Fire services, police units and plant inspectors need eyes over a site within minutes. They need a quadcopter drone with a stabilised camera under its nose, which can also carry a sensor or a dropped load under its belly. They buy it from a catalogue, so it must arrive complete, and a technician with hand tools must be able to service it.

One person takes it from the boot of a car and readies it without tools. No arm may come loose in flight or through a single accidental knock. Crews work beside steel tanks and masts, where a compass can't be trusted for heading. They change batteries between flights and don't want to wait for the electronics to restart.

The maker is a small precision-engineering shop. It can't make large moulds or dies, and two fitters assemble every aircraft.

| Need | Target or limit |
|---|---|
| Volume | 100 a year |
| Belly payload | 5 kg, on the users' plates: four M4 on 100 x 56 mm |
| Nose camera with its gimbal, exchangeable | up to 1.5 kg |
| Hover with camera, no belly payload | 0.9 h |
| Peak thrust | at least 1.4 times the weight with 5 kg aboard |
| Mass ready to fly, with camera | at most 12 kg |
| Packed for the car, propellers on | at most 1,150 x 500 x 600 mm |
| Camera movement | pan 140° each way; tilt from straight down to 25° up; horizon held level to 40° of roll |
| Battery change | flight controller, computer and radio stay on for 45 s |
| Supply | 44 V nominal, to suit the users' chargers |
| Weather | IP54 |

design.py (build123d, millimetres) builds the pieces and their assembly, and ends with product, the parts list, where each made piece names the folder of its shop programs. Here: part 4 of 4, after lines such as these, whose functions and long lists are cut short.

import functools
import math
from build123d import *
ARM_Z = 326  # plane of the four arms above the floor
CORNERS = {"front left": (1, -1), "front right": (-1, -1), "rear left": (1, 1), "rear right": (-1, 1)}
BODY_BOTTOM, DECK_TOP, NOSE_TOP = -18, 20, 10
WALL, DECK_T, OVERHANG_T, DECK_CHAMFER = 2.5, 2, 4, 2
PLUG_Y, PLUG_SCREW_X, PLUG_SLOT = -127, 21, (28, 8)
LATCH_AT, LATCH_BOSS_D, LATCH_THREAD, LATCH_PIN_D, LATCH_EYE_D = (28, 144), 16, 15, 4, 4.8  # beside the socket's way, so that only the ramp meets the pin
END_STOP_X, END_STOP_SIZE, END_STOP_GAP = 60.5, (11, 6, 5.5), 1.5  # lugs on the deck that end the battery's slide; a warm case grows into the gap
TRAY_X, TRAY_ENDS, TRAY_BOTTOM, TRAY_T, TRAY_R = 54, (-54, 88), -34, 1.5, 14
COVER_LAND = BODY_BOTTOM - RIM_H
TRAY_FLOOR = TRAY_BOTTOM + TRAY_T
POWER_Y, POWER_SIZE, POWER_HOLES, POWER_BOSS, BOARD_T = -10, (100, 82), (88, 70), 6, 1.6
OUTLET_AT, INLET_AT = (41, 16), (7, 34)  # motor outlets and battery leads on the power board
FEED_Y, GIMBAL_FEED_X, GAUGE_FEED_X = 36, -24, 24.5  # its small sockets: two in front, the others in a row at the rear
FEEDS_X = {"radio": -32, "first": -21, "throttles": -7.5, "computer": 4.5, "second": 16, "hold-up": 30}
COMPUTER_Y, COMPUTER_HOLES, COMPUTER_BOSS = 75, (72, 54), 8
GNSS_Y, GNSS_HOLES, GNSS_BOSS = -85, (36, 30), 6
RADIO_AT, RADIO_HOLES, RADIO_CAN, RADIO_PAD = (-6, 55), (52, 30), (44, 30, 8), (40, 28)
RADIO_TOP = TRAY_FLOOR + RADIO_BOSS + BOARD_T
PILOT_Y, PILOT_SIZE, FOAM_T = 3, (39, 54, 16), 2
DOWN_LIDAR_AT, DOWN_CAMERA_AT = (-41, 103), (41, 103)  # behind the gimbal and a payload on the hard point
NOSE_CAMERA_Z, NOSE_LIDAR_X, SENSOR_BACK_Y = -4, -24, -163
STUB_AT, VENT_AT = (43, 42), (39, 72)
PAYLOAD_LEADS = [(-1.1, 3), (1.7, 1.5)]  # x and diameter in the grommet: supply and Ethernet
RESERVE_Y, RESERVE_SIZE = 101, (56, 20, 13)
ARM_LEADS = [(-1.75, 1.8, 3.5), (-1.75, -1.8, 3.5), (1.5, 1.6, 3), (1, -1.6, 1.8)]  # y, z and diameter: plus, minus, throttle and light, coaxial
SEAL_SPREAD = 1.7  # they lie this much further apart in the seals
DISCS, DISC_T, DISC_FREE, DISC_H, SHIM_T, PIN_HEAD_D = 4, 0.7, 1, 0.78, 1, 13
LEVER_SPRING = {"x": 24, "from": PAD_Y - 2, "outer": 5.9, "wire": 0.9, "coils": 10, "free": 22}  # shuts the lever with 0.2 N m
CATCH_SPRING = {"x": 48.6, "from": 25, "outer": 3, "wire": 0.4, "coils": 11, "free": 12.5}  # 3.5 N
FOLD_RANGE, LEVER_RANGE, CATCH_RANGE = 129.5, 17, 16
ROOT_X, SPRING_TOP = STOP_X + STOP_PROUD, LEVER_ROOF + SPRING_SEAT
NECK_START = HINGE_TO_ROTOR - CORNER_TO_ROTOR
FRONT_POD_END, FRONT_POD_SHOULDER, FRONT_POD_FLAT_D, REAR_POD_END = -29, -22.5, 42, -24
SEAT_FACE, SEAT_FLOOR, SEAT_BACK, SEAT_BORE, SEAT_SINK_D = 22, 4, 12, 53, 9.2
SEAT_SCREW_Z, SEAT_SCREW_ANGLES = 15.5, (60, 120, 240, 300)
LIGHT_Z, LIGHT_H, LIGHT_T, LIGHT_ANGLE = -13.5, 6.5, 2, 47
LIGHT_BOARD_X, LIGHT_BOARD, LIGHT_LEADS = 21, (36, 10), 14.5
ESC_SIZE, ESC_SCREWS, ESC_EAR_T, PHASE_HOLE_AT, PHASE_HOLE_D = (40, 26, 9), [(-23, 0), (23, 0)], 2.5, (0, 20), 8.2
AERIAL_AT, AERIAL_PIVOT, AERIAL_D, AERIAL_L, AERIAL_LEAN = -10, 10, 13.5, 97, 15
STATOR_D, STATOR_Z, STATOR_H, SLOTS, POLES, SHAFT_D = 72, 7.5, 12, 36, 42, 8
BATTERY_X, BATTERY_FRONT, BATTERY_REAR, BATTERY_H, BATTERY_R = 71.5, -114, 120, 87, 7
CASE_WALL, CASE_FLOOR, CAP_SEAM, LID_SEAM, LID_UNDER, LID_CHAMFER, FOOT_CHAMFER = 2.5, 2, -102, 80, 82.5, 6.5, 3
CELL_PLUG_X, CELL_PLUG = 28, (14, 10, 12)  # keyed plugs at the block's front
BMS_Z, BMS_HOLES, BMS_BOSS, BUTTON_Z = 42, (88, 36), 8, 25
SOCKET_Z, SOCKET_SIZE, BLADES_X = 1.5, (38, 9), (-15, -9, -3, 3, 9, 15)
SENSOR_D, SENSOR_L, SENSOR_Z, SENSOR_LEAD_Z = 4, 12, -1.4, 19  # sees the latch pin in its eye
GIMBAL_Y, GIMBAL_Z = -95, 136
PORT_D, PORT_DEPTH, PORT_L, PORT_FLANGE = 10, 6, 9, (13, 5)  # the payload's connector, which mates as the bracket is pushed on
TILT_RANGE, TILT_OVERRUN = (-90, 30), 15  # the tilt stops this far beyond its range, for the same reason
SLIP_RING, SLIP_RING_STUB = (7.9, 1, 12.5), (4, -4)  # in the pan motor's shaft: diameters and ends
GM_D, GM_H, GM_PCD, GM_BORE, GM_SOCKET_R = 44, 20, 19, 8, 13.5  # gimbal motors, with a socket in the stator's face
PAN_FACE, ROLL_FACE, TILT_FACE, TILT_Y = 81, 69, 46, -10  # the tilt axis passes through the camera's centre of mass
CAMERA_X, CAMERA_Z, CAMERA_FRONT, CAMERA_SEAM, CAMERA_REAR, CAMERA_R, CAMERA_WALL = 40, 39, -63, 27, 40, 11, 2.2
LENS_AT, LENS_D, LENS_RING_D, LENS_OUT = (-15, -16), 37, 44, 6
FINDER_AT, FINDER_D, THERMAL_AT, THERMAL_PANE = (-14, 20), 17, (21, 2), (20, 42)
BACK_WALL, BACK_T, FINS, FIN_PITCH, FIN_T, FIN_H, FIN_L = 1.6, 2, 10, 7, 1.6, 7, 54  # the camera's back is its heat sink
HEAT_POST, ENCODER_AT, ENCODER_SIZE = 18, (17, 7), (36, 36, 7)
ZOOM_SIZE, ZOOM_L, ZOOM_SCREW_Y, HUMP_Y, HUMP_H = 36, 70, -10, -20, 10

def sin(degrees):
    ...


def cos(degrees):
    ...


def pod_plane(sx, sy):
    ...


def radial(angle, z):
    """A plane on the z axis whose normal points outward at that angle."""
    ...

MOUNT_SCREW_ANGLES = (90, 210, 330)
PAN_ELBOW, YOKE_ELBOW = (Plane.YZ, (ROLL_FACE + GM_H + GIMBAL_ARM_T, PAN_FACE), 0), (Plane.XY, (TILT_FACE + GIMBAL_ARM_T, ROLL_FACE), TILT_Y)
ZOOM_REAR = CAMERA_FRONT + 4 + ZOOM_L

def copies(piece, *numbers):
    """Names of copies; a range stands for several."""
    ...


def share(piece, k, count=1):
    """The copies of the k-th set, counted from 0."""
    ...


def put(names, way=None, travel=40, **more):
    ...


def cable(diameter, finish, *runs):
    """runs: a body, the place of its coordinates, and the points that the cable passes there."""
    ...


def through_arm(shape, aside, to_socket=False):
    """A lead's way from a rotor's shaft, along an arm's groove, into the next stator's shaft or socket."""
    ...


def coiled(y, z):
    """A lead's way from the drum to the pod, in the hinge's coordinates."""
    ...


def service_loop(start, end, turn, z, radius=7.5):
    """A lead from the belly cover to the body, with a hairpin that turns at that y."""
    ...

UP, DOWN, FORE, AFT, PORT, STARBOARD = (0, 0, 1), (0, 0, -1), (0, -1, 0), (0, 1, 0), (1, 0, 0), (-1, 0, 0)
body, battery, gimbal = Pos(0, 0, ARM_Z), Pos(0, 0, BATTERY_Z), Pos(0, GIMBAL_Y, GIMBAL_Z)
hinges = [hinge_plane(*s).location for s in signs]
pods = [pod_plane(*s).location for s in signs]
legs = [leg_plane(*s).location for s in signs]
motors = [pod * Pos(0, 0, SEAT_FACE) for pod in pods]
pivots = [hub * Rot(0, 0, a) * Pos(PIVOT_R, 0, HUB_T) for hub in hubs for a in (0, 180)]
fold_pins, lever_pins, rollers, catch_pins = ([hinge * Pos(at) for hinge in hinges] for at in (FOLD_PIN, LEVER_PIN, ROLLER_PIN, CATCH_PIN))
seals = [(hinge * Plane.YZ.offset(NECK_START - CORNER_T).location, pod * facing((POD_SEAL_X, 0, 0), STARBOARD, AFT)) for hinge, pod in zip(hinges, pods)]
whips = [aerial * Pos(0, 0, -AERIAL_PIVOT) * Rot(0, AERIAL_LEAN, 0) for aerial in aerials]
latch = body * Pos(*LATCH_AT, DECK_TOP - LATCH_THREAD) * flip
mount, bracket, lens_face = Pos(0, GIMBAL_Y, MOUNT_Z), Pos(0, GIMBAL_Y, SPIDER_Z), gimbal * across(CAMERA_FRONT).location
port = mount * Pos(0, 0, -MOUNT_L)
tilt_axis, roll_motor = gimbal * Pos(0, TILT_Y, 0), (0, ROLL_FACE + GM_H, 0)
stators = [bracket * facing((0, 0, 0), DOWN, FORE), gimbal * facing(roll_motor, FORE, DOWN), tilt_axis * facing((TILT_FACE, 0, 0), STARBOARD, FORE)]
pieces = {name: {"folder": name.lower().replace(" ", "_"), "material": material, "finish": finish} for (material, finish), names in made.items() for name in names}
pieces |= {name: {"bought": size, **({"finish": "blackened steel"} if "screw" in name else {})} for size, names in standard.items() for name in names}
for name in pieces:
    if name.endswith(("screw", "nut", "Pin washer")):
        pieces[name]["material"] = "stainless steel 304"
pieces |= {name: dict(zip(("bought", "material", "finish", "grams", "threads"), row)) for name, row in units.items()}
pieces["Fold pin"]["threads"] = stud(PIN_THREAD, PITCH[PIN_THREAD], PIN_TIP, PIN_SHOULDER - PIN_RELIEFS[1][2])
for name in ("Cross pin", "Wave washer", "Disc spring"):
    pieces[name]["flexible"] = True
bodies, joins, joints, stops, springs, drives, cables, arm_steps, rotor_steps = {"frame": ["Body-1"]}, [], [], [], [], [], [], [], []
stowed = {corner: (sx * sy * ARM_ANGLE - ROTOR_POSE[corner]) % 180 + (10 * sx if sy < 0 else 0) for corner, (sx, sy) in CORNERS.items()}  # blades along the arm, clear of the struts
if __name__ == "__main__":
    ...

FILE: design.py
    for k, (corner, (sx, sy)) in enumerate(CORNERS.items()):
        n, front, side = k + 1, sy < 0, corner.split()[1]
        hinge, pin_up, outward, motor_way = Plane(hinges[k]), Plane(hinges[k]).z_dir, pod_plane(sx, sy).x_dir, (0, 0, sy)
        tube, pod = f"{side.title()} arm tube-{k // 2 + 1}", f"{'Front' if front else 'Rear'} pod-{k % 2 + 1}"
        pair = share("Clockwise blade", k // 3, 2) if sx * sy < 0 else share("Anticlockwise blade", k - 1, 2)
        motor = [f"Motor base-{n}", f"Motor stator-{n}", *share("Motor bearing", k, 2)]
        fittings = [f"Antenna seal-{n}", f"GNSS antenna-{n}", *share("Antenna screw", k, 3)] if front else [f"Aerial base-{k - 1}", f"Bulkhead nut-{k - 1}"]
        arm, rotor, lock, fold, safety = (f"{corner} {part}" for part in ("arm", "rotor", "lock", "fold", "safety"))
        bodies[arm] = [f"Arm socket-{n}", *share("Hinge bush", k, 2), f"Hinge shim-{n}", *share("Stop screw", k, 2), f"Lever spring-{n}", f"Cable seal-{2 * n}",
                       tube, *share("Cross pin", k, 2), pod, f"Light lens-{n}", f"Light board-{n}", *fittings, f"Motor seat-{n}",
                       *share("Seat screw", k, 4), *share("Motor screw", k, 4), f"Controller pad-{n}", f"Speed controller-{n}", *share("Ear screw", k, 2), f"Socket liner-{n}", f"Phase liner-{n}", *motor]
        bodies[f"{corner} lever"] = [f"{name}-{n}" for name in ("Lock lever", "Lever pin", "Lock roller", "Roller pin", "Catch pin", "Catch spring")]
        bodies[f"{corner} catch"] = [f"Safety catch-{n}"]
        bodies[f"{corner} hub"] = [f"Motor bell-{n}", f"Propeller hub-{n}", f"Propeller cap-{n}", *share("Hub screw", k, 4),
                                   *(c for name in ("Blade sleeve", "Blade washer", "Wave washer", "Pivot screw") for c in share(name, k, 2))]
        # Bushes and spring pins are sold oversize and are drawn at the size of their holes
        joins += [[c, f"Arm socket-{n}", "press"] for c in (*share("Hinge bush", k, 2), f"Cross pin-{2 * n - 1}")]
        # The dowels are set in retaining compound, which leaves no stress in the 7075 and keeps water from between the metals
        joins += [[f"{c} pin-{n}", f"Lock lever-{n}", "glue"] for c in ("Lever", "Roller", "Catch")] + [[f"Fork dowel-{n}", "Body-1", "glue"]]
        joins += [[tube, f"Arm socket-{n}", "glue"], [tube, pod, "glue"], [f"Cross pin-{2 * n}", pod, "press"], [f"Light lens-{n}", pod, "glue"], [f"Light board-{n}", pod, "glue"],
                  [f"Controller pad-{n}", f"Motor seat-{n}", "glue"], [f"Cable seal-{2 * n - 1}", "Body-1", "press"], [f"Cable seal-{2 * n}", pod, "press"]]
        joins += [[f"{liner} liner-{n}", f"{holder}-{n}", "glue"] for liner, holder in (("Fork", "Hinge fork"), ("Socket", "Arm socket"), ("Phase", "Motor seat"))]
        # To fold, the blades are turned along the arm and the aerial is swung out; the rear arm goes first.
        rear_free = {f"rear {side} rotor": stowed[f"rear {side}"], f"rear {side} aerial": 90 + AERIAL_LEAN, f"rear {side} safety": CATCH_RANGE, f"rear {side} lock": LEVER_RANGE}
        freed = {**rear_free, f"rear {side} fold": FOLD_RANGE, rotor: stowed[corner], safety: CATCH_RANGE, lock: LEVER_RANGE} if front else rear_free
        joints += [
            {"name": fold, "type": "hinge", "on": "frame", "moves": arm, "at": fold_pins[k].position, "axis": -hinge.z_dir, "range": [0, FOLD_RANGE], "after": freed,
             "holds_by": [f"Disc spring-{DISCS * n}", f"Hinge shim-{n}"]},
            {"name": lock, "type": "hinge", "on": arm, "moves": f"{corner} lever", "at": lever_pins[k].position, "axis": hinge.z_dir, "range": [0, LEVER_RANGE],
             "after": {safety: CATCH_RANGE}, "holds_by": [f"Safety catch-{n}", f"Arm socket-{n}"]},
            {"name": safety, "type": "hinge", "on": f"{corner} lever", "moves": f"{corner} catch", "at": catch_pins[k].position, "axis": hinge.z_dir, "range": [0, CATCH_RANGE]},
            {"name": rotor, "type": "hinge", "on": arm, "moves": f"{corner} hub", "at": motors[k].position, "axis": UP}]
        stops += [{"joint": fold, "at": at, "between": [piece, f"Hinge fork-{n}"]} for at, piece in ((0, f"Stop screw-{2 * n}"), (FOLD_RANGE, f"Arm socket-{n}"))]
        stops += [{"joint": lock, "at": at, "between": [f"Lock lever-{n}", f"Arm socket-{n}"]} for at in (0, LEVER_RANGE)]
        stops += [{"joint": safety, "at": at, "between": [f"Safety catch-{n}", f"Arm socket-{n}"]} for at in (0, CATCH_RANGE)]
        springs += [{"copy": f"{name} spring-{n}", "from": [seat, hinge.from_local_coords((spring["x"], spring["from"], 0))], "to": [f"{corner} lever", hinge.from_local_coords((spring["x"], SPRING_TOP, 0))]}
                    for name, spring, seat in (("Lever", LEVER_SPRING, arm), ("Catch", CATCH_SPRING, f"{corner} catch"))]
        drives += [{"joint": rotor, "by": [f"Motor stator-{n}", f"Motor bell-{n}"], "rated": 1.3, "peak": 1.8, "speed": 4300 * 6}]  # 18 and 25 A; a hover with 5 kg takes 1.1 N m
        for j, blade in enumerate(pair):
            bodies[f"{corner} blade {j + 1}"] = [blade]
            joints += [{"name": f"{corner} pivot {j + 1}", "type": "hinge", "on": f"{corner} hub", "moves": f"{corner} blade {j + 1}", "at": pivots[2 * k + j].position, "axis": UP,
                        "range": [-90, 90], "holds_by": [f"Wave washer-{2 * k + j + 1}", blade]}]
        if front:
            fitting_steps = [put(fittings[:1], UP), put(fittings[1:2], UP), put(fittings[2:], DOWN, 60)]
        else:
            bodies[f"{corner} whip"] = [f"Aerial whip-{k - 1}"]
            joints += [{"name": f"{corner} aerial", "type": "hinge", "on": arm, "moves": f"{corner} whip", "at": whips[k - 2].position, "axis": -pod_plane(sx, sy).y_dir,
                        "range": [0, 90 + AERIAL_LEAN], "holds_by": [f"Aerial whip-{k - 1}", fittings[0]]}]
            fitting_steps = [put([fittings[0], f"Aerial whip-{k - 1}"], DOWN), put(fittings[1:], UP, 60)]
        arm_steps += [
            put([f"Fork dowel-{n}"], outward), put([f"Hinge fork-{n}"], outward), put(share("Fork screw", k, 4), outward, 70), put([f"Fork liner-{n}"], outward, 70),
            put([f"Cable seal-{2 * n - 1}"], path=[list(outward * -5), [0, 0, -40]]),
            {"group": f"{corner} drive", "steps": [put([*motor, f"Motor bell-{n}"]), put([f"Motor seat-{n}"], (0, 0, -sy)), put(share("Motor screw", k, 4), (0, 0, -sy)),
                                                   put([f"Phase liner-{n}", f"Controller pad-{n}"], (0, 0, -sy)), put([f"Speed controller-{n}"], (0, 0, -sy)),
                                                   put(share("Ear screw", k, 2), (0, 0, -sy))]},
            {"group": arm, "steps": [
                put([f"Arm socket-{n}"]), put([f"Hinge bush-{2 * n - 1}"], pin_up), put([f"Hinge bush-{2 * n}"], -pin_up), put([f"Socket liner-{n}"], -outward),
                put([tube], outward, 60), put([pod], outward, 60), put([f"Cable seal-{2 * n}"], path=[list(outward * 14), [0, 0, 50 * sy]]),
                put([f"Cross pin-{2 * n - 1}"], -hinge.y_dir), put([f"Cross pin-{2 * n}"], motor_way), put([f"Light lens-{n}"], outward), put([f"Light board-{n}"], motor_way, 60),
                *fitting_steps, put([f"@{corner} drive"], motor_way),
                *(put([c], Plane(pods[k] * radial(a, 0).location).z_dir) for c, a in zip(share("Seat screw", k, 4), SEAT_SCREW_ANGLES))]},
            {"group": f"{corner} pin", "steps": [put([f"Fold pin-{n}"]), *(put([c], -pin_up, 60) for c in (*share("Disc spring", k, DISCS), f"Hinge shim-{n}"))]},
            put([f"@{arm}"], outward, 60), put([f"@{corner} pin"], pin_up, 70), put([f"Pin washer-{n}"], -pin_up), put([f"Pin nut-{n}"], -pin_up),
            put([f"Pin keeper-{n}"], pin_up), put([f"Keeper screw-{n}"], pin_up),
            put([f"Safety catch-{n}"], pin_up), put([f"Lever spring-{n}", f"Catch spring-{n}"], hinge.y_dir), put([f"Lock lever-{n}"], hinge.y_dir),
            put([f"Lever pin-{n}", f"Catch pin-{n}"], pin_up), put([f"Lock roller-{n}"], path=[list(hinge.x_dir * -9), list(hinge.y_dir * -4), list(pin_up * 40)]),
            put([f"Roller pin-{n}"], pin_up), put(share("Stop screw", k, 2), outward, 120)]
        rotor_steps += [put(names, motor_way) for names in ([f"Propeller hub-{n}"], share("Blade sleeve", k, 2), share("Blade washer", k, 2), pair, share("Wave washer", k, 2),
                                                            [f"Propeller cap-{n}"], share("Pivot screw", k, 2), share("Hub screw", k, 4))]
        x, y = sx * OUTLET_AT[0], POWER_Y + sy * OUTLET_AT[1]
        sources = [[(x, y + pole, 10.4), (x, y + pole, -2), (x + pole, y + sy * 18, -12), (sx * 43 + pole, sy * 68, -7)] for pole in (-2.5, 2.5)]
        sources += [[(x, POWER_Y + sy * OUTLET_AT[1] / 4, 6), (sx * 47, POWER_Y + sy * 12, -4), (sx * 48, y + sy * 20, -7), (sx * 48, sy * 66, -3)]]
        sources += [[(sx * 6, GNSS_Y - 15, 5.4), (sx * 12, GNSS_Y - 14, -2), (sx * 36, GNSS_Y - 4, -4)] if front else
                    service_loop((RADIO_AT[0] + sx * 12, RADIO_AT[1] + 8, RADIO_TOP), (sx * 38, 78, -4), -10, -9)]
        ends = [[(-24, 3, 0), (-16, 4, 8)], [(-24, -3, 0), (-16, -4, 8)], [(-20, 6, -1), (-6, 11, 10.8)], [(-8, 0, -9), (0, 0, FRONT_POD_END + 8)] if front else [(-17, 0, -5), (AERIAL_AT, 0, REAR_POD_END + 9)]]
        for (y, z, diameter), finish, source, end in zip(ARM_LEADS, ("red rubber", "black rubber", "grey plastic", "brown plastic"), sources, ends):
            sealed = [(SEAL_SPREAD * y, SEAL_SPREAD * z, depth) for depth in (-4, 6)]
            cables += [cable(diameter, finish, ("frame", body, source), ("frame", seals[k][0], sealed), ("frame", hinges[k], [(NECK_START + 14, y, z), (-2, y, z)]),
                             (arm, hinges[k], coiled(y, z)), (arm, seals[k][1], sealed[::-1]), (arm, pods[k], end))]
        cables += [
            cable(3.5, "black rubber", (arm, pods[k], [(8, 8, 9), (6, 16, 5), (1, 20, 10), (*PHASE_HOLE_AT, SEAT_FACE), (*PHASE_HOLE_AT, SEAT_FACE + STATOR_Z)])),
            cable(1.5, "red plastic", (arm, pods[k], [(10, 0, 9), (11, 6, -4), (14, 13, -12), (LIGHT_BOARD_X, LIGHT_LEADS, LIGHT_Z)]))]

    # ------------------------------------------------------------ battery and gimbal
    bodies["battery"] = ["Battery case-1", "Battery cap-1", "Battery lid-1", "Cell block-1", *share("Cell screw", 0, 6), "Battery manager-1", "Battery socket-1", "Power button-1", "Button nut-1",
                         "Latch sensor-1", *share("Battery buffer", 0, 2),
                         *(c for name in ("Manager screw", "Cap screw", "Lid screw") for c in share(name, 0, 4))]
    bodies["latch pin"] = ["Latch pin-1"]
    bodies["pan arm"] = ["Pan arm-1", "Pan lid-1", "Slip ring case-1", "Gimbal rotor-1", "Gimbal stator-2", *share("Rotor screw", 0, 3), *share("Stator screw", 1, 3)]
    bodies["yoke"] = ["Camera yoke-1", "Yoke lid-1", "Gimbal rotor-2", "Gimbal stator-3", *share("Rotor screw", 1, 3), *share("Stator screw", 2, 3), "Trunnion bearing outer ring-1"]
    bodies["camera"] = [*(f"{name}-1" for name in ("Camera shell", "Camera back", "Zoom block", "Zoom glass", "Zoom screw", "Rangefinder", "Thermal core", "Thermal window", "Video encoder",
                                                   "Zoom pad", "Gimbal controller", "Trunnion bearing inner ring", "Trunnion insert", "Trunnion screw")),
                        "Gimbal rotor-3", *share("Rotor screw", 2, 3), *share("Blanking plug", 0, 3), *share("Camera screw", 0, 3)]
    joints += [
        {"name": "battery latch", "type": "slide", "on": "frame", "moves": "latch pin", "at": latch.position, "axis": DOWN, "range": [0, 4], "holds_by": ["Latch pin-1", "Latch body-1"]},
        {"name": "battery slide", "type": "slide", "on": "frame", "moves": "battery", "at": battery.position, "axis": AFT, "range": [-END_STOP_GAP, 210], "comes_out": True,
         "after": {"battery latch": 4}, "holds_by": ["Latch pin-1", "Battery case-1"]},
        {"name": "pan", "type": "hinge", "on": "frame", "moves": "pan arm", "at": gimbal.position, "axis": UP, "range": [-160, 160]},
        {"name": "roll", "type": "hinge", "on": "pan arm", "moves": "yoke", "at": gimbal.position, "axis": FORE, "range": [-45, 45]},
        {"name": "tilt", "type": "hinge", "on": "yoke", "moves": "camera", "at": tilt_axis.position, "axis": STARBOARD, "range": list(TILT_RANGE)}]
    drives += [{"joint": name, "by": [f"Gimbal stator-{n}", f"Gimbal rotor-{n}"], "rated": 0.12, "peak": 0.25, "speed": 180} for n, name in enumerate(("pan", "roll", "tilt"), 1)]
    stops += [{"joint": "battery slide", "at": -END_STOP_GAP, "between": ["Battery case-1", "Body-1"]}]
    joins += [[a, b, "glue"] for a, b in (
        ("Nose pane-1", "Nose bezel-1"), ("Piloting camera-1", "Nose bezel-1"), ("Lidar-1", "Nose bezel-1"), ("Piloting camera-2", "Belly cover-1"), ("Lidar-2", "Belly cover-1"),
        ("Damping pad-1", "Belly cover-1"), ("Flight controller-1", "Damping pad-1"), ("Hold-up pack-1", "Belly cover-1"), ("Computer pad-1", "Body-1"), ("Radio pad-1", "Belly cover-1"),
        ("Payload socket-1", "Payload mount-1"), ("Payload plug-1", "Payload bracket-1"), ("Battery socket-1", "Battery cap-1"), ("Rangefinder-1", "Camera shell-1"), ("Thermal core-1", "Camera shell-1"),
        ("Thermal window-1", "Camera shell-1"), ("Zoom glass-1", "Zoom block-1"), ("Gimbal controller-1", "Camera shell-1"), ("Video encoder-1", "Camera back-1"), ("Zoom pad-1", "Camera back-1"),
        ("Slip ring case-1", "Gimbal rotor-1"), ("Slip ring stub-1", "Payload bracket-1"), ("Pan lid-1", "Pan arm-1"), ("Yoke lid-1", "Camera yoke-1"),
        ("Latch sensor-1", "Battery case-1"), ("Battery buffer-1", "Battery case-1"), ("Battery buffer-2", "Battery case-1"))]
    joins += [[name, "Body-1", "glue"] for name in ("Nose cowl-1", "Nose bezel-1", "Battery plug-1")]
    # The seams of battery and camera are smeared with non-setting sealant, which isn't drawn
    joins += [["Trunnion bearing outer ring-1", "Camera yoke-1", "glue"], *([name, "Camera shell-1", "press"] for name in share("Blanking plug", 0, 3))]
    joins += [["Trunnion insert-1", "Camera shell-1", "press"]]  # the knurled insert is set in hot
    leg_steps = []
    for n in range(1, 5):
        skid_name = f"Skid-{2 - n % 2}"
        joins += [[f"Leg collar-{n}", f"Leg socket-{n}", "clamp"], [f"Leg collar-{n}", f"Strut-{n}", "glue"], [f"Strut-{n}", f"Skid tee-{n}", "glue"],
                  [skid_name, f"Skid tee-{n}", "glue"], [f"Foot-{n}", skid_name, "press"]]
    for a, b, side in ((1, 3, "left"), (2, 4, "right")):
        leg = Plane(legs[a - 1])
        leg_steps += [
            put(copies("Leg socket", a, b), -leg.z_dir), put(copies("Leg screw", a, b), -leg.z_dir, 60),
            {"group": f"{side} gear", "steps": [put([f"Skid-{a}"]), put([f"Skid tee-{a}"], FORE, 220), put([f"Skid tee-{b}"], AFT, 220), put(copies("Strut", a, b), leg.z_dir, 50),
                                                put([f"Foot-{a}"], FORE), put([f"Foot-{b}"], AFT), put(copies("Leg collar", a, b), leg.z_dir, 60)]},
            put([f"@{side} gear"], -leg.z_dir, 50), put(copies("Collar nut", a, b), leg.y_dir, 20), put(copies("Collar screw", a, b), -leg.y_dir, 30)]

    order = [
        put(["Body-1"]), put(copies("Battery rail", 1, 2), UP), put(share("Rail screw", 0, 6), UP), put(["Side panel-1"], PORT), put(["Side panel-2"], STARBOARD), put(share("Panel screw", 0, 4), UP),
        put(["Battery plug-1"], UP), put(copies("Plug screw", 1, 2), DOWN), put(["Nose cowl-1"], UP), put(copies("Cowl screw", 1, 2), DOWN),
        {"group": "nose sensors", "steps": [put(["Nose bezel-1"]), put(["Nose pane-1"], FORE), put(["Piloting camera-1"], AFT)]},
        put(["@nose sensors"], DOWN), put(copies("Bezel screw", 1, 2), DOWN), put(["Lidar-1"], path=[[0, 10, 0], [0, 0, -40]]),
        put(["Computer pad-1"], DOWN), put(["Computer-1", "Power board-1", "GNSS receiver-1"], DOWN, 50), put(share("Board screw", 0, 12), DOWN),
        *arm_steps, *leg_steps,
        {"group": "belly", "steps": [
            put(["Belly cover-1"]), put(["Grommet-1"], DOWN, 10), put(["Damping pad-1", "Hold-up pack-1", "Piloting camera-2", "Lidar-2", "Radio pad-1"], UP), put(["Flight controller-1", "Radio-1"], UP),
            put(share("Radio screw", 0, 4), UP), put(["Stub aerial-1", "Pressure vent-1"], DOWN), put(copies("Bulkhead nut", 3, 4), UP), put(["Belly gasket-1"], UP)]},
        put(["@belly"], DOWN), put(share("Belly screw", 0, 12), DOWN),
        {"group": "dampers", "steps": [put(["Damper tray-1"]), put(share("Damper", 0, 4), UP), put(share("Damper screw", 0, 4), DOWN), put(["Payload mount-1"], UP, 60),
                                       put(share("Mount screw", 0, 4), UP), put(["Payload socket-1"], DOWN)]},
        put(["@dampers"], DOWN), put(share("Tray screw", 0, 4), DOWN),
        {"group": "camera back", "steps": [put(["Camera back-1"]), put(["Video encoder-1", "Zoom pad-1"], FORE)]},
        {"group": "camera", "steps": [
            put(["Camera shell-1"]), put(["Trunnion insert-1"], STARBOARD), put(["Gimbal stator-3", "Gimbal rotor-3"], PORT), put(share("Rotor screw", 2, 3), path=[[-14, 0, 0], [0, 60, 0]]),
            put(share("Blanking plug", 0, 3), STARBOARD),
            put(["Gimbal controller-1"], path=[[0, 0, -21], [0, 90, 0]]), put(["Thermal core-1"], path=[[0, 3, 0], [-18, 0, 0], [0, 100, 0]]), put(["Thermal window-1"], FORE),
            put(["Rangefinder-1"], path=[[0, 8, 0], [0, 0, -20], [0, 100, 0]]), put(["Zoom block-1", "Zoom glass-1"], path=[[0, 12, 0], [0, 0, 2], [0, 100, 0]]),
            put(["Zoom screw-1"], DOWN), put(["@camera back"], AFT), put(share("Camera screw", 0, 3), AFT)]},
        {"group": "gimbal", "steps": [
            put(["Pan arm-1"]), put(["Gimbal stator-1", "Gimbal rotor-1"], UP), put(share("Rotor screw", 0, 3), DOWN), put(["Gimbal stator-2", "Gimbal rotor-2"], FORE),
            put(share("Stator screw", 1, 3), AFT), put(["Slip ring case-1", "Slip ring stub-1"], UP),
            put(["Payload bracket-1"], UP), put(share("Stator screw", 0, 3), UP, 60), put(["Payload plug-1"], UP),
            put(["Camera yoke-1"], FORE), put(share("Rotor screw", 1, 3), FORE, 20),
            put(["@camera"], FORE, 90), put(share("Stator screw", 2, 3), PORT), put(["Trunnion bearing outer ring-1", "Trunnion bearing inner ring-1"], STARBOARD, 15), put(["Trunnion screw-1"], STARBOARD),
            put(["Pan lid-1"], (0, cos(45), sin(45)), 9), put(["Yoke lid-1"], (cos(45), sin(45), 0), 9)]},
        put(["@gimbal"], DOWN, 30), *(put([c], radial(a, 0).z_dir, 15) for c, a in zip(share("Bracket screw", 0, 3), MOUNT_SCREW_ANGLES)),
        {"group": "battery front", "steps": [put(["Battery cap-1"]), put(["Battery socket-1"], FORE), put(["Battery manager-1"], AFT), put(share("Manager screw", 0, 4), AFT)]},
        {"group": "battery", "steps": [
            put(["Battery case-1"]), put(share("Battery buffer", 0, 2), FORE, 15), put(["Latch sensor-1"], UP, 15),
            put(["Power button-1"], AFT, 15), put(["Button nut-1"], FORE), put(["Cell block-1"], UP, 90), put(share("Cell screw", 0, 6), DOWN), put(["@battery front"], FORE),
            put(share("Cap screw", 0, 4), FORE), put(["Battery lid-1"], UP), put(copies("Lid screw", 1, 2), UP), put(copies("Lid screw", 3, 4), AFT, 15)]},
        put(["@battery"], AFT, 280), put(["Latch body-1", "Latch pin-1"], DOWN),
        *rotor_steps]

    # Rails: 44 V (50.4 V full), 860 Wh, from the cell block, through the battery manager's fuse and switch and the blade connector (both 120 A) to the power board; 23 A in hover, 44 A with 5 kg, 102 A peak.
    #   The manager sends current, charge, cell voltages and temperature to the flight controller by the first CAN bus. It switches on only with the latch pin in its eye; in flight it warns, and opens only on a short.
    #   A clamp holds the bus under 87 V. What hangs straight on it bears 100 V; the 12 V and 24 V converters stand behind a switch that opens above 56 V.
    #   5 V 1 A, from 44 V by a fuse and converter of its own: first feed of the flight controller, and through it GNSS receiver and lidars.
    #   12 V 3.5 A, from 44 V behind a fuse and a blocking diode: computer with the piloting cameras, radio, the lights (a 0.25 A fuse each) and a second 5 V converter, for the flight controller's second feed;
    #     2.3 A in all. The hold-up pack carries it through a battery change.
    #   24 V 3.5 A, from 44 V by a fuse and converter of its own, on doubled contacts: the payload, 2.7 A with all three gimbal motors at their peak.
    # Rotor motors: each has a 40 A speed controller in its pod, on two 14 AWG leads from an XT30 outlet and a throttle line of its own from the flight controller; three phase leads go on to the stator.
    # Gimbal motors and encoders: drivers inside the motors, on 24 V and the second CAN bus, which serves only the payload; commanded by the gimbal controller in the camera, which also feeds the camera's units.
    # Video: from the encoder in the camera by Ethernet, through the hollow shafts, the slip ring and the payload connector, to the computer and on to the radio.
    # Antennas: coaxial leads through the arms to the GNSS receiver (front) and the radio (rear).
    # Stop: a guarded radio command disarms all four controllers; the power button opens the battery manager's switch. There are no brakes or fans.
    pilot_top, board_face = TRAY_FLOOR + FOAM_T + PILOT_SIZE[2], DECK_TOP - DECK_T - POWER_BOSS - BOARD_T
    feed = {name: (x, POWER_Y + FEED_Y, board_face) for name, x in FEEDS_X.items()}
    for x, colour in ((INLET_AT[0], "red rubber"), (-INLET_AT[0], "black rubber")):
        cables += [
            cable(4.5, colour, ("frame", body, [(x, PLUG_Y, NOSE_TOP), (x, PLUG_Y + 1, 0), (x, PLUG_Y + 14, -11), (x, POWER_Y - INLET_AT[1] - 16, -11), (x, POWER_Y - INLET_AT[1], 0),
                                                (x, POWER_Y - INLET_AT[1], board_face)])),
            cable(4.5, colour, ("battery", battery, [(x, CAP_SEAM, SOCKET_Z + 3), (x, CAP_SEAM + 14, 12), (x, CAP_SEAM + 16, 22), (x, CAP_SEAM + 5, 31)])),
            cable(4.5, colour, ("battery", battery, [(math.copysign(CELL_PLUG_X, x), y, z) for y, z in ((CAP_SEAM + 2, 54), (CAP_SEAM + 12, 62), (CAP_SEAM + 22, 69))]))]
    cables += [cable(2.5, "grey plastic", ("battery", battery, [(0, CAP_SEAM + 31, 72), (0, CAP_SEAM + 19, 66), (0, CAP_SEAM + 6, 52)]))]  # balance and thermistor leads
    cables += [cable(2, "white plastic", ("battery", battery, [*start, *((side * x, y, z) for x, y, z in ((60, 110, 66), (63.5, 106, 78), (63.5, 98, 79), (63.5, -70, 79), (60, -80, 76), (50, -88, 58), (44, CAP_SEAM + 1, BMS_Z)))]))
               for side, start in ((-1, [(0, BATTERY_REAR - 12, BUTTON_Z), (-20, 110, 32)]),  # power button
                                   (1, [(*LATCH_AT, SENSOR_Z + SENSOR_L), *((LATCH_AT[0], y, SENSOR_LEAD_Z) for y in (LATCH_AT[1] - 9, BATTERY_REAR + 2, BATTERY_REAR - 4)), (36, 110, 28)]))]
    cables += [cable(2.5, "grey plastic", ("battery", battery, [(15, CAP_SEAM, SOCKET_Z), (15, CAP_SEAM + 12, 8), (18, CAP_SEAM + 14, 22), (22, CAP_SEAM + 3, 33)])),  # the manager's CAN bus
               cable(2.5, "grey plastic", ("frame", body, [(0, PLUG_Y, NOSE_TOP), (0, PLUG_Y + 2, 3), (3, PLUG_Y + 12, -3), (14, PLUG_Y + 24, -4), (GAUGE_FEED_X, -62, -5), (GAUGE_FEED_X, POWER_Y - FEED_Y, board_face - 4)]))]
    # Every lead from the belly cover to the body has a hairpin, so that the cover can hang 120 mm away while the plugs go in.
    computer_plug = (COMPUTER_Y - 26, 3.4)
    cables += [cable(2.5, "grey plastic", ("frame", body, service_loop(*lead))) for lead in (
        ((-13, PILOT_Y + 18, pilot_top), feed["first"], -45, -3),  # flight controller: first feed and the battery's CAN bus
        ((13, PILOT_Y + 18, pilot_top), feed["second"], -45, -3),  # second feed and the payload's CAN bus
        ((-13, PILOT_Y + 6, pilot_top), feed["throttles"], -50, -6),
        ((13, PILOT_Y + 6, pilot_top), (24, COMPUTER_Y - 4, -0.6), -30, -6),  # flight controller to computer
        ((-22, RADIO_AT[1] - 8, RADIO_TOP), feed["radio"], -30, -1),
        ((-12, RADIO_AT[1], RADIO_TOP), (-12, COMPUTER_Y, 5.4), -8, -1),  # Ethernet
        ((0, RESERVE_Y - 4, COVER_LAND + RESERVE_SIZE[2]), feed["hold-up"], -15, -1),
        ((-13, PILOT_Y - 18, pilot_top), (0, GNSS_Y + 15, 5.4), 35, -4),
        ((13, PILOT_Y - 18, pilot_top), (NOSE_LIDAR_X, SENSOR_BACK_Y + 12, NOSE_CAMERA_Z), 15, -8),
        ((*DOWN_CAMERA_AT, COVER_LAND + 14), (22, *computer_plug), -5, -3))]
    cables += [cable(2.5, "grey plastic", ("frame", body, points)) for points in (
        [feed["computer"], (4.5, 33, -1), (4.5, *computer_plug)],
        [(*DOWN_LIDAR_AT, COVER_LAND + 12), (-38, 88, -3), (-30, 30, -11), (-22, 3, -8), (-13, PILOT_Y - 6, pilot_top)],
        [(0, SENSOR_BACK_Y + 14, NOSE_CAMERA_Z), (18, -128, -6), (30, -50, -8), (30, 30, -8), (16, *computer_plug)],
        [(*STUB_AT, TRAY_BOTTOM + 8), (39, 44, -15), (26, 50, -11), (RADIO_AT[0] + 18, RADIO_AT[1], RADIO_TOP)])]
    sources = [service_loop((GIMBAL_FEED_X, POWER_Y - FEED_Y, board_face - 7), (-16, GIMBAL_Y + 14, -5), 5, -7, 9)[:-1], service_loop((10, *computer_plug), (12, GIMBAL_Y + 4, -4), GIMBAL_Y - 35, -4)[:-1]]
    cables += [cable(diameter, "black rubber", ("frame", body, [*source, (3 * x, GIMBAL_Y - 5 * x, -7), (x, GIMBAL_Y, -17), (x, GIMBAL_Y, -25)]), ("frame", port, [(3 * x, 0, 22), (x, 0, PORT_L)]))
               for (x, diameter), source in zip(PAYLOAD_LEADS, sources)]
    # From the payload plug to the pan motor and the slip ring; from the slip ring to the roll motor, the tilt motor and the camera.
    plug_tail, hump = -PORT_FLANGE[1] - 6, CAMERA_Z + HUMP_H - CAMERA_WALL - 7
    cables += [cable(3, "black rubber", ("frame", port, [(0, 0, plug_tail)]), ("frame", stators[0], [(0, 0, SLIP_RING_STUB[1])])),
               cable(1.5, "black rubber", ("frame", port, [(0, 2.5, plug_tail)]), ("frame", bracket, [(0, 7.5, 8), (0, GM_SOCKET_R - 0.5, 2), (0, GM_SOCKET_R, -4)])),
               cable(1.5, "black rubber", ("pan arm", gimbal, through_arm(PAN_ELBOW, 2.1, True)), ("pan arm", stators[1], [(-GM_SOCKET_R, 0, 4)])),
               cable(1.5, "black rubber", ("pan arm", gimbal, through_arm(PAN_ELBOW, -2.1)), ("yoke", gimbal, through_arm(YOKE_ELBOW, 2.1, True)), ("yoke", stators[2], [(-GM_SOCKET_R, 0, 4)])),
               cable(2.5, "black rubber", ("pan arm", gimbal, through_arm(PAN_ELBOW, 0)), ("yoke", gimbal, through_arm(YOKE_ELBOW, 0)),
                     ("camera", tilt_axis, [(TILT_FACE - GM_H - 4, 0, 0), (11, 0, 5), (8, -2, 18), (8, -4, hump)]))]
    cables += [cable(1.5, "grey plastic", ("camera", gimbal, [(x, -2, hump), *points])) for x, points in (
        (-14, [(-14, 2, 20), (LENS_AT[0], ZOOM_REAR - 6, LENS_AT[1] + ZOOM_SIZE / 2)]), (-8, [(-10, -8, 25), (FINDER_AT[0], CAMERA_FRONT + 38, FINDER_AT[1])]),
        (13, [(13, -10, 24), (14, -26, 9), (15, CAMERA_FRONT + 24, 4)]),
        (2, [(2, 4, 28), (-18, 16, 26), (-28, 18, 16), (-16, 20, 8), (6, 22, 8), (ENCODER_AT[0], CAMERA_REAR - BACK_T - ENCODER_SIZE[2], ENCODER_AT[1])]))]

    spin = {f"{corner} rotor": 1080 * sx * sy for corner, (sx, sy) in CORNERS.items()}  # diagonal rotors turn the same way
    looks = [{"pan": -90, "tilt": -35, "roll": 0}, {"pan": 90, "tilt": -80, "roll": 0}, {"pan": 0, "tilt": 0, "roll": 30}]

    show = [{"light": True, "seconds": 0.2}, *({"move": {**{name: turn * step for name, turn in spin.items()}, **look}, "seconds": 1.2, "steady": True} for step, look in enumerate(looks, 1)),
            {"move": {**{f"{corner} rotor": spin[f"{corner} rotor"] * (len(looks) + 0.5) + angle for corner, angle in stowed.items()}, "roll": 0}, "seconds": 0.8},
            {"move": {**{f"{corner} safety": CATCH_RANGE for corner in CORNERS}, **{f"rear {side} aerial": 90 + AERIAL_LEAN for side in ("left", "right")}}, "seconds": 0.3},
            {"move": {f"{corner} lock": LEVER_RANGE for corner in CORNERS}, "seconds": 0.3},
            *({"move": {f"{end} {side} fold": FOLD_RANGE for side in ("left", "right")}, "seconds": 0.9} for end in ("rear", "front"))]
    product = {
        "name": "Drone Volt Kobra quadcopter",
        "yearly": 100,
        "pieces": pieces, "bodies": bodies, "joins": joins, "joints": joints, "stops": stops, "springs": springs, "drives": drives, "cables": cables, "order": order,
        "balances": True,
        "bends": [[name, "Body-1"] for name in share("Battery buffer", 0, 2)],
        # The rated 5 kg goes on the hard point, under the middle of the rotors; the damped mount in the nose is for gimbals.
        "tools": [{"on": "Belly cover-1", "at": (0, 0, ARM_Z + TRAY_BOTTOM), "payload_kg": 5}, {"on": "Payload mount-1", "at": port.position, "payload_kg": 1.5}],
        "carries": [{"on": ["Belly cover-1"], "newtons": 50}, {"on": ["Payload mount-1"], "newtons": 50}],
        "show": show,
        "spec": {"grams": 8800, "volts": 44, "ip": 54, "run_hours": 0.9,
                 "loads": [{"on": f"Motor seat-{n}", "newtons": 60, "way": UP} for n in range(1, 5)]},
    }
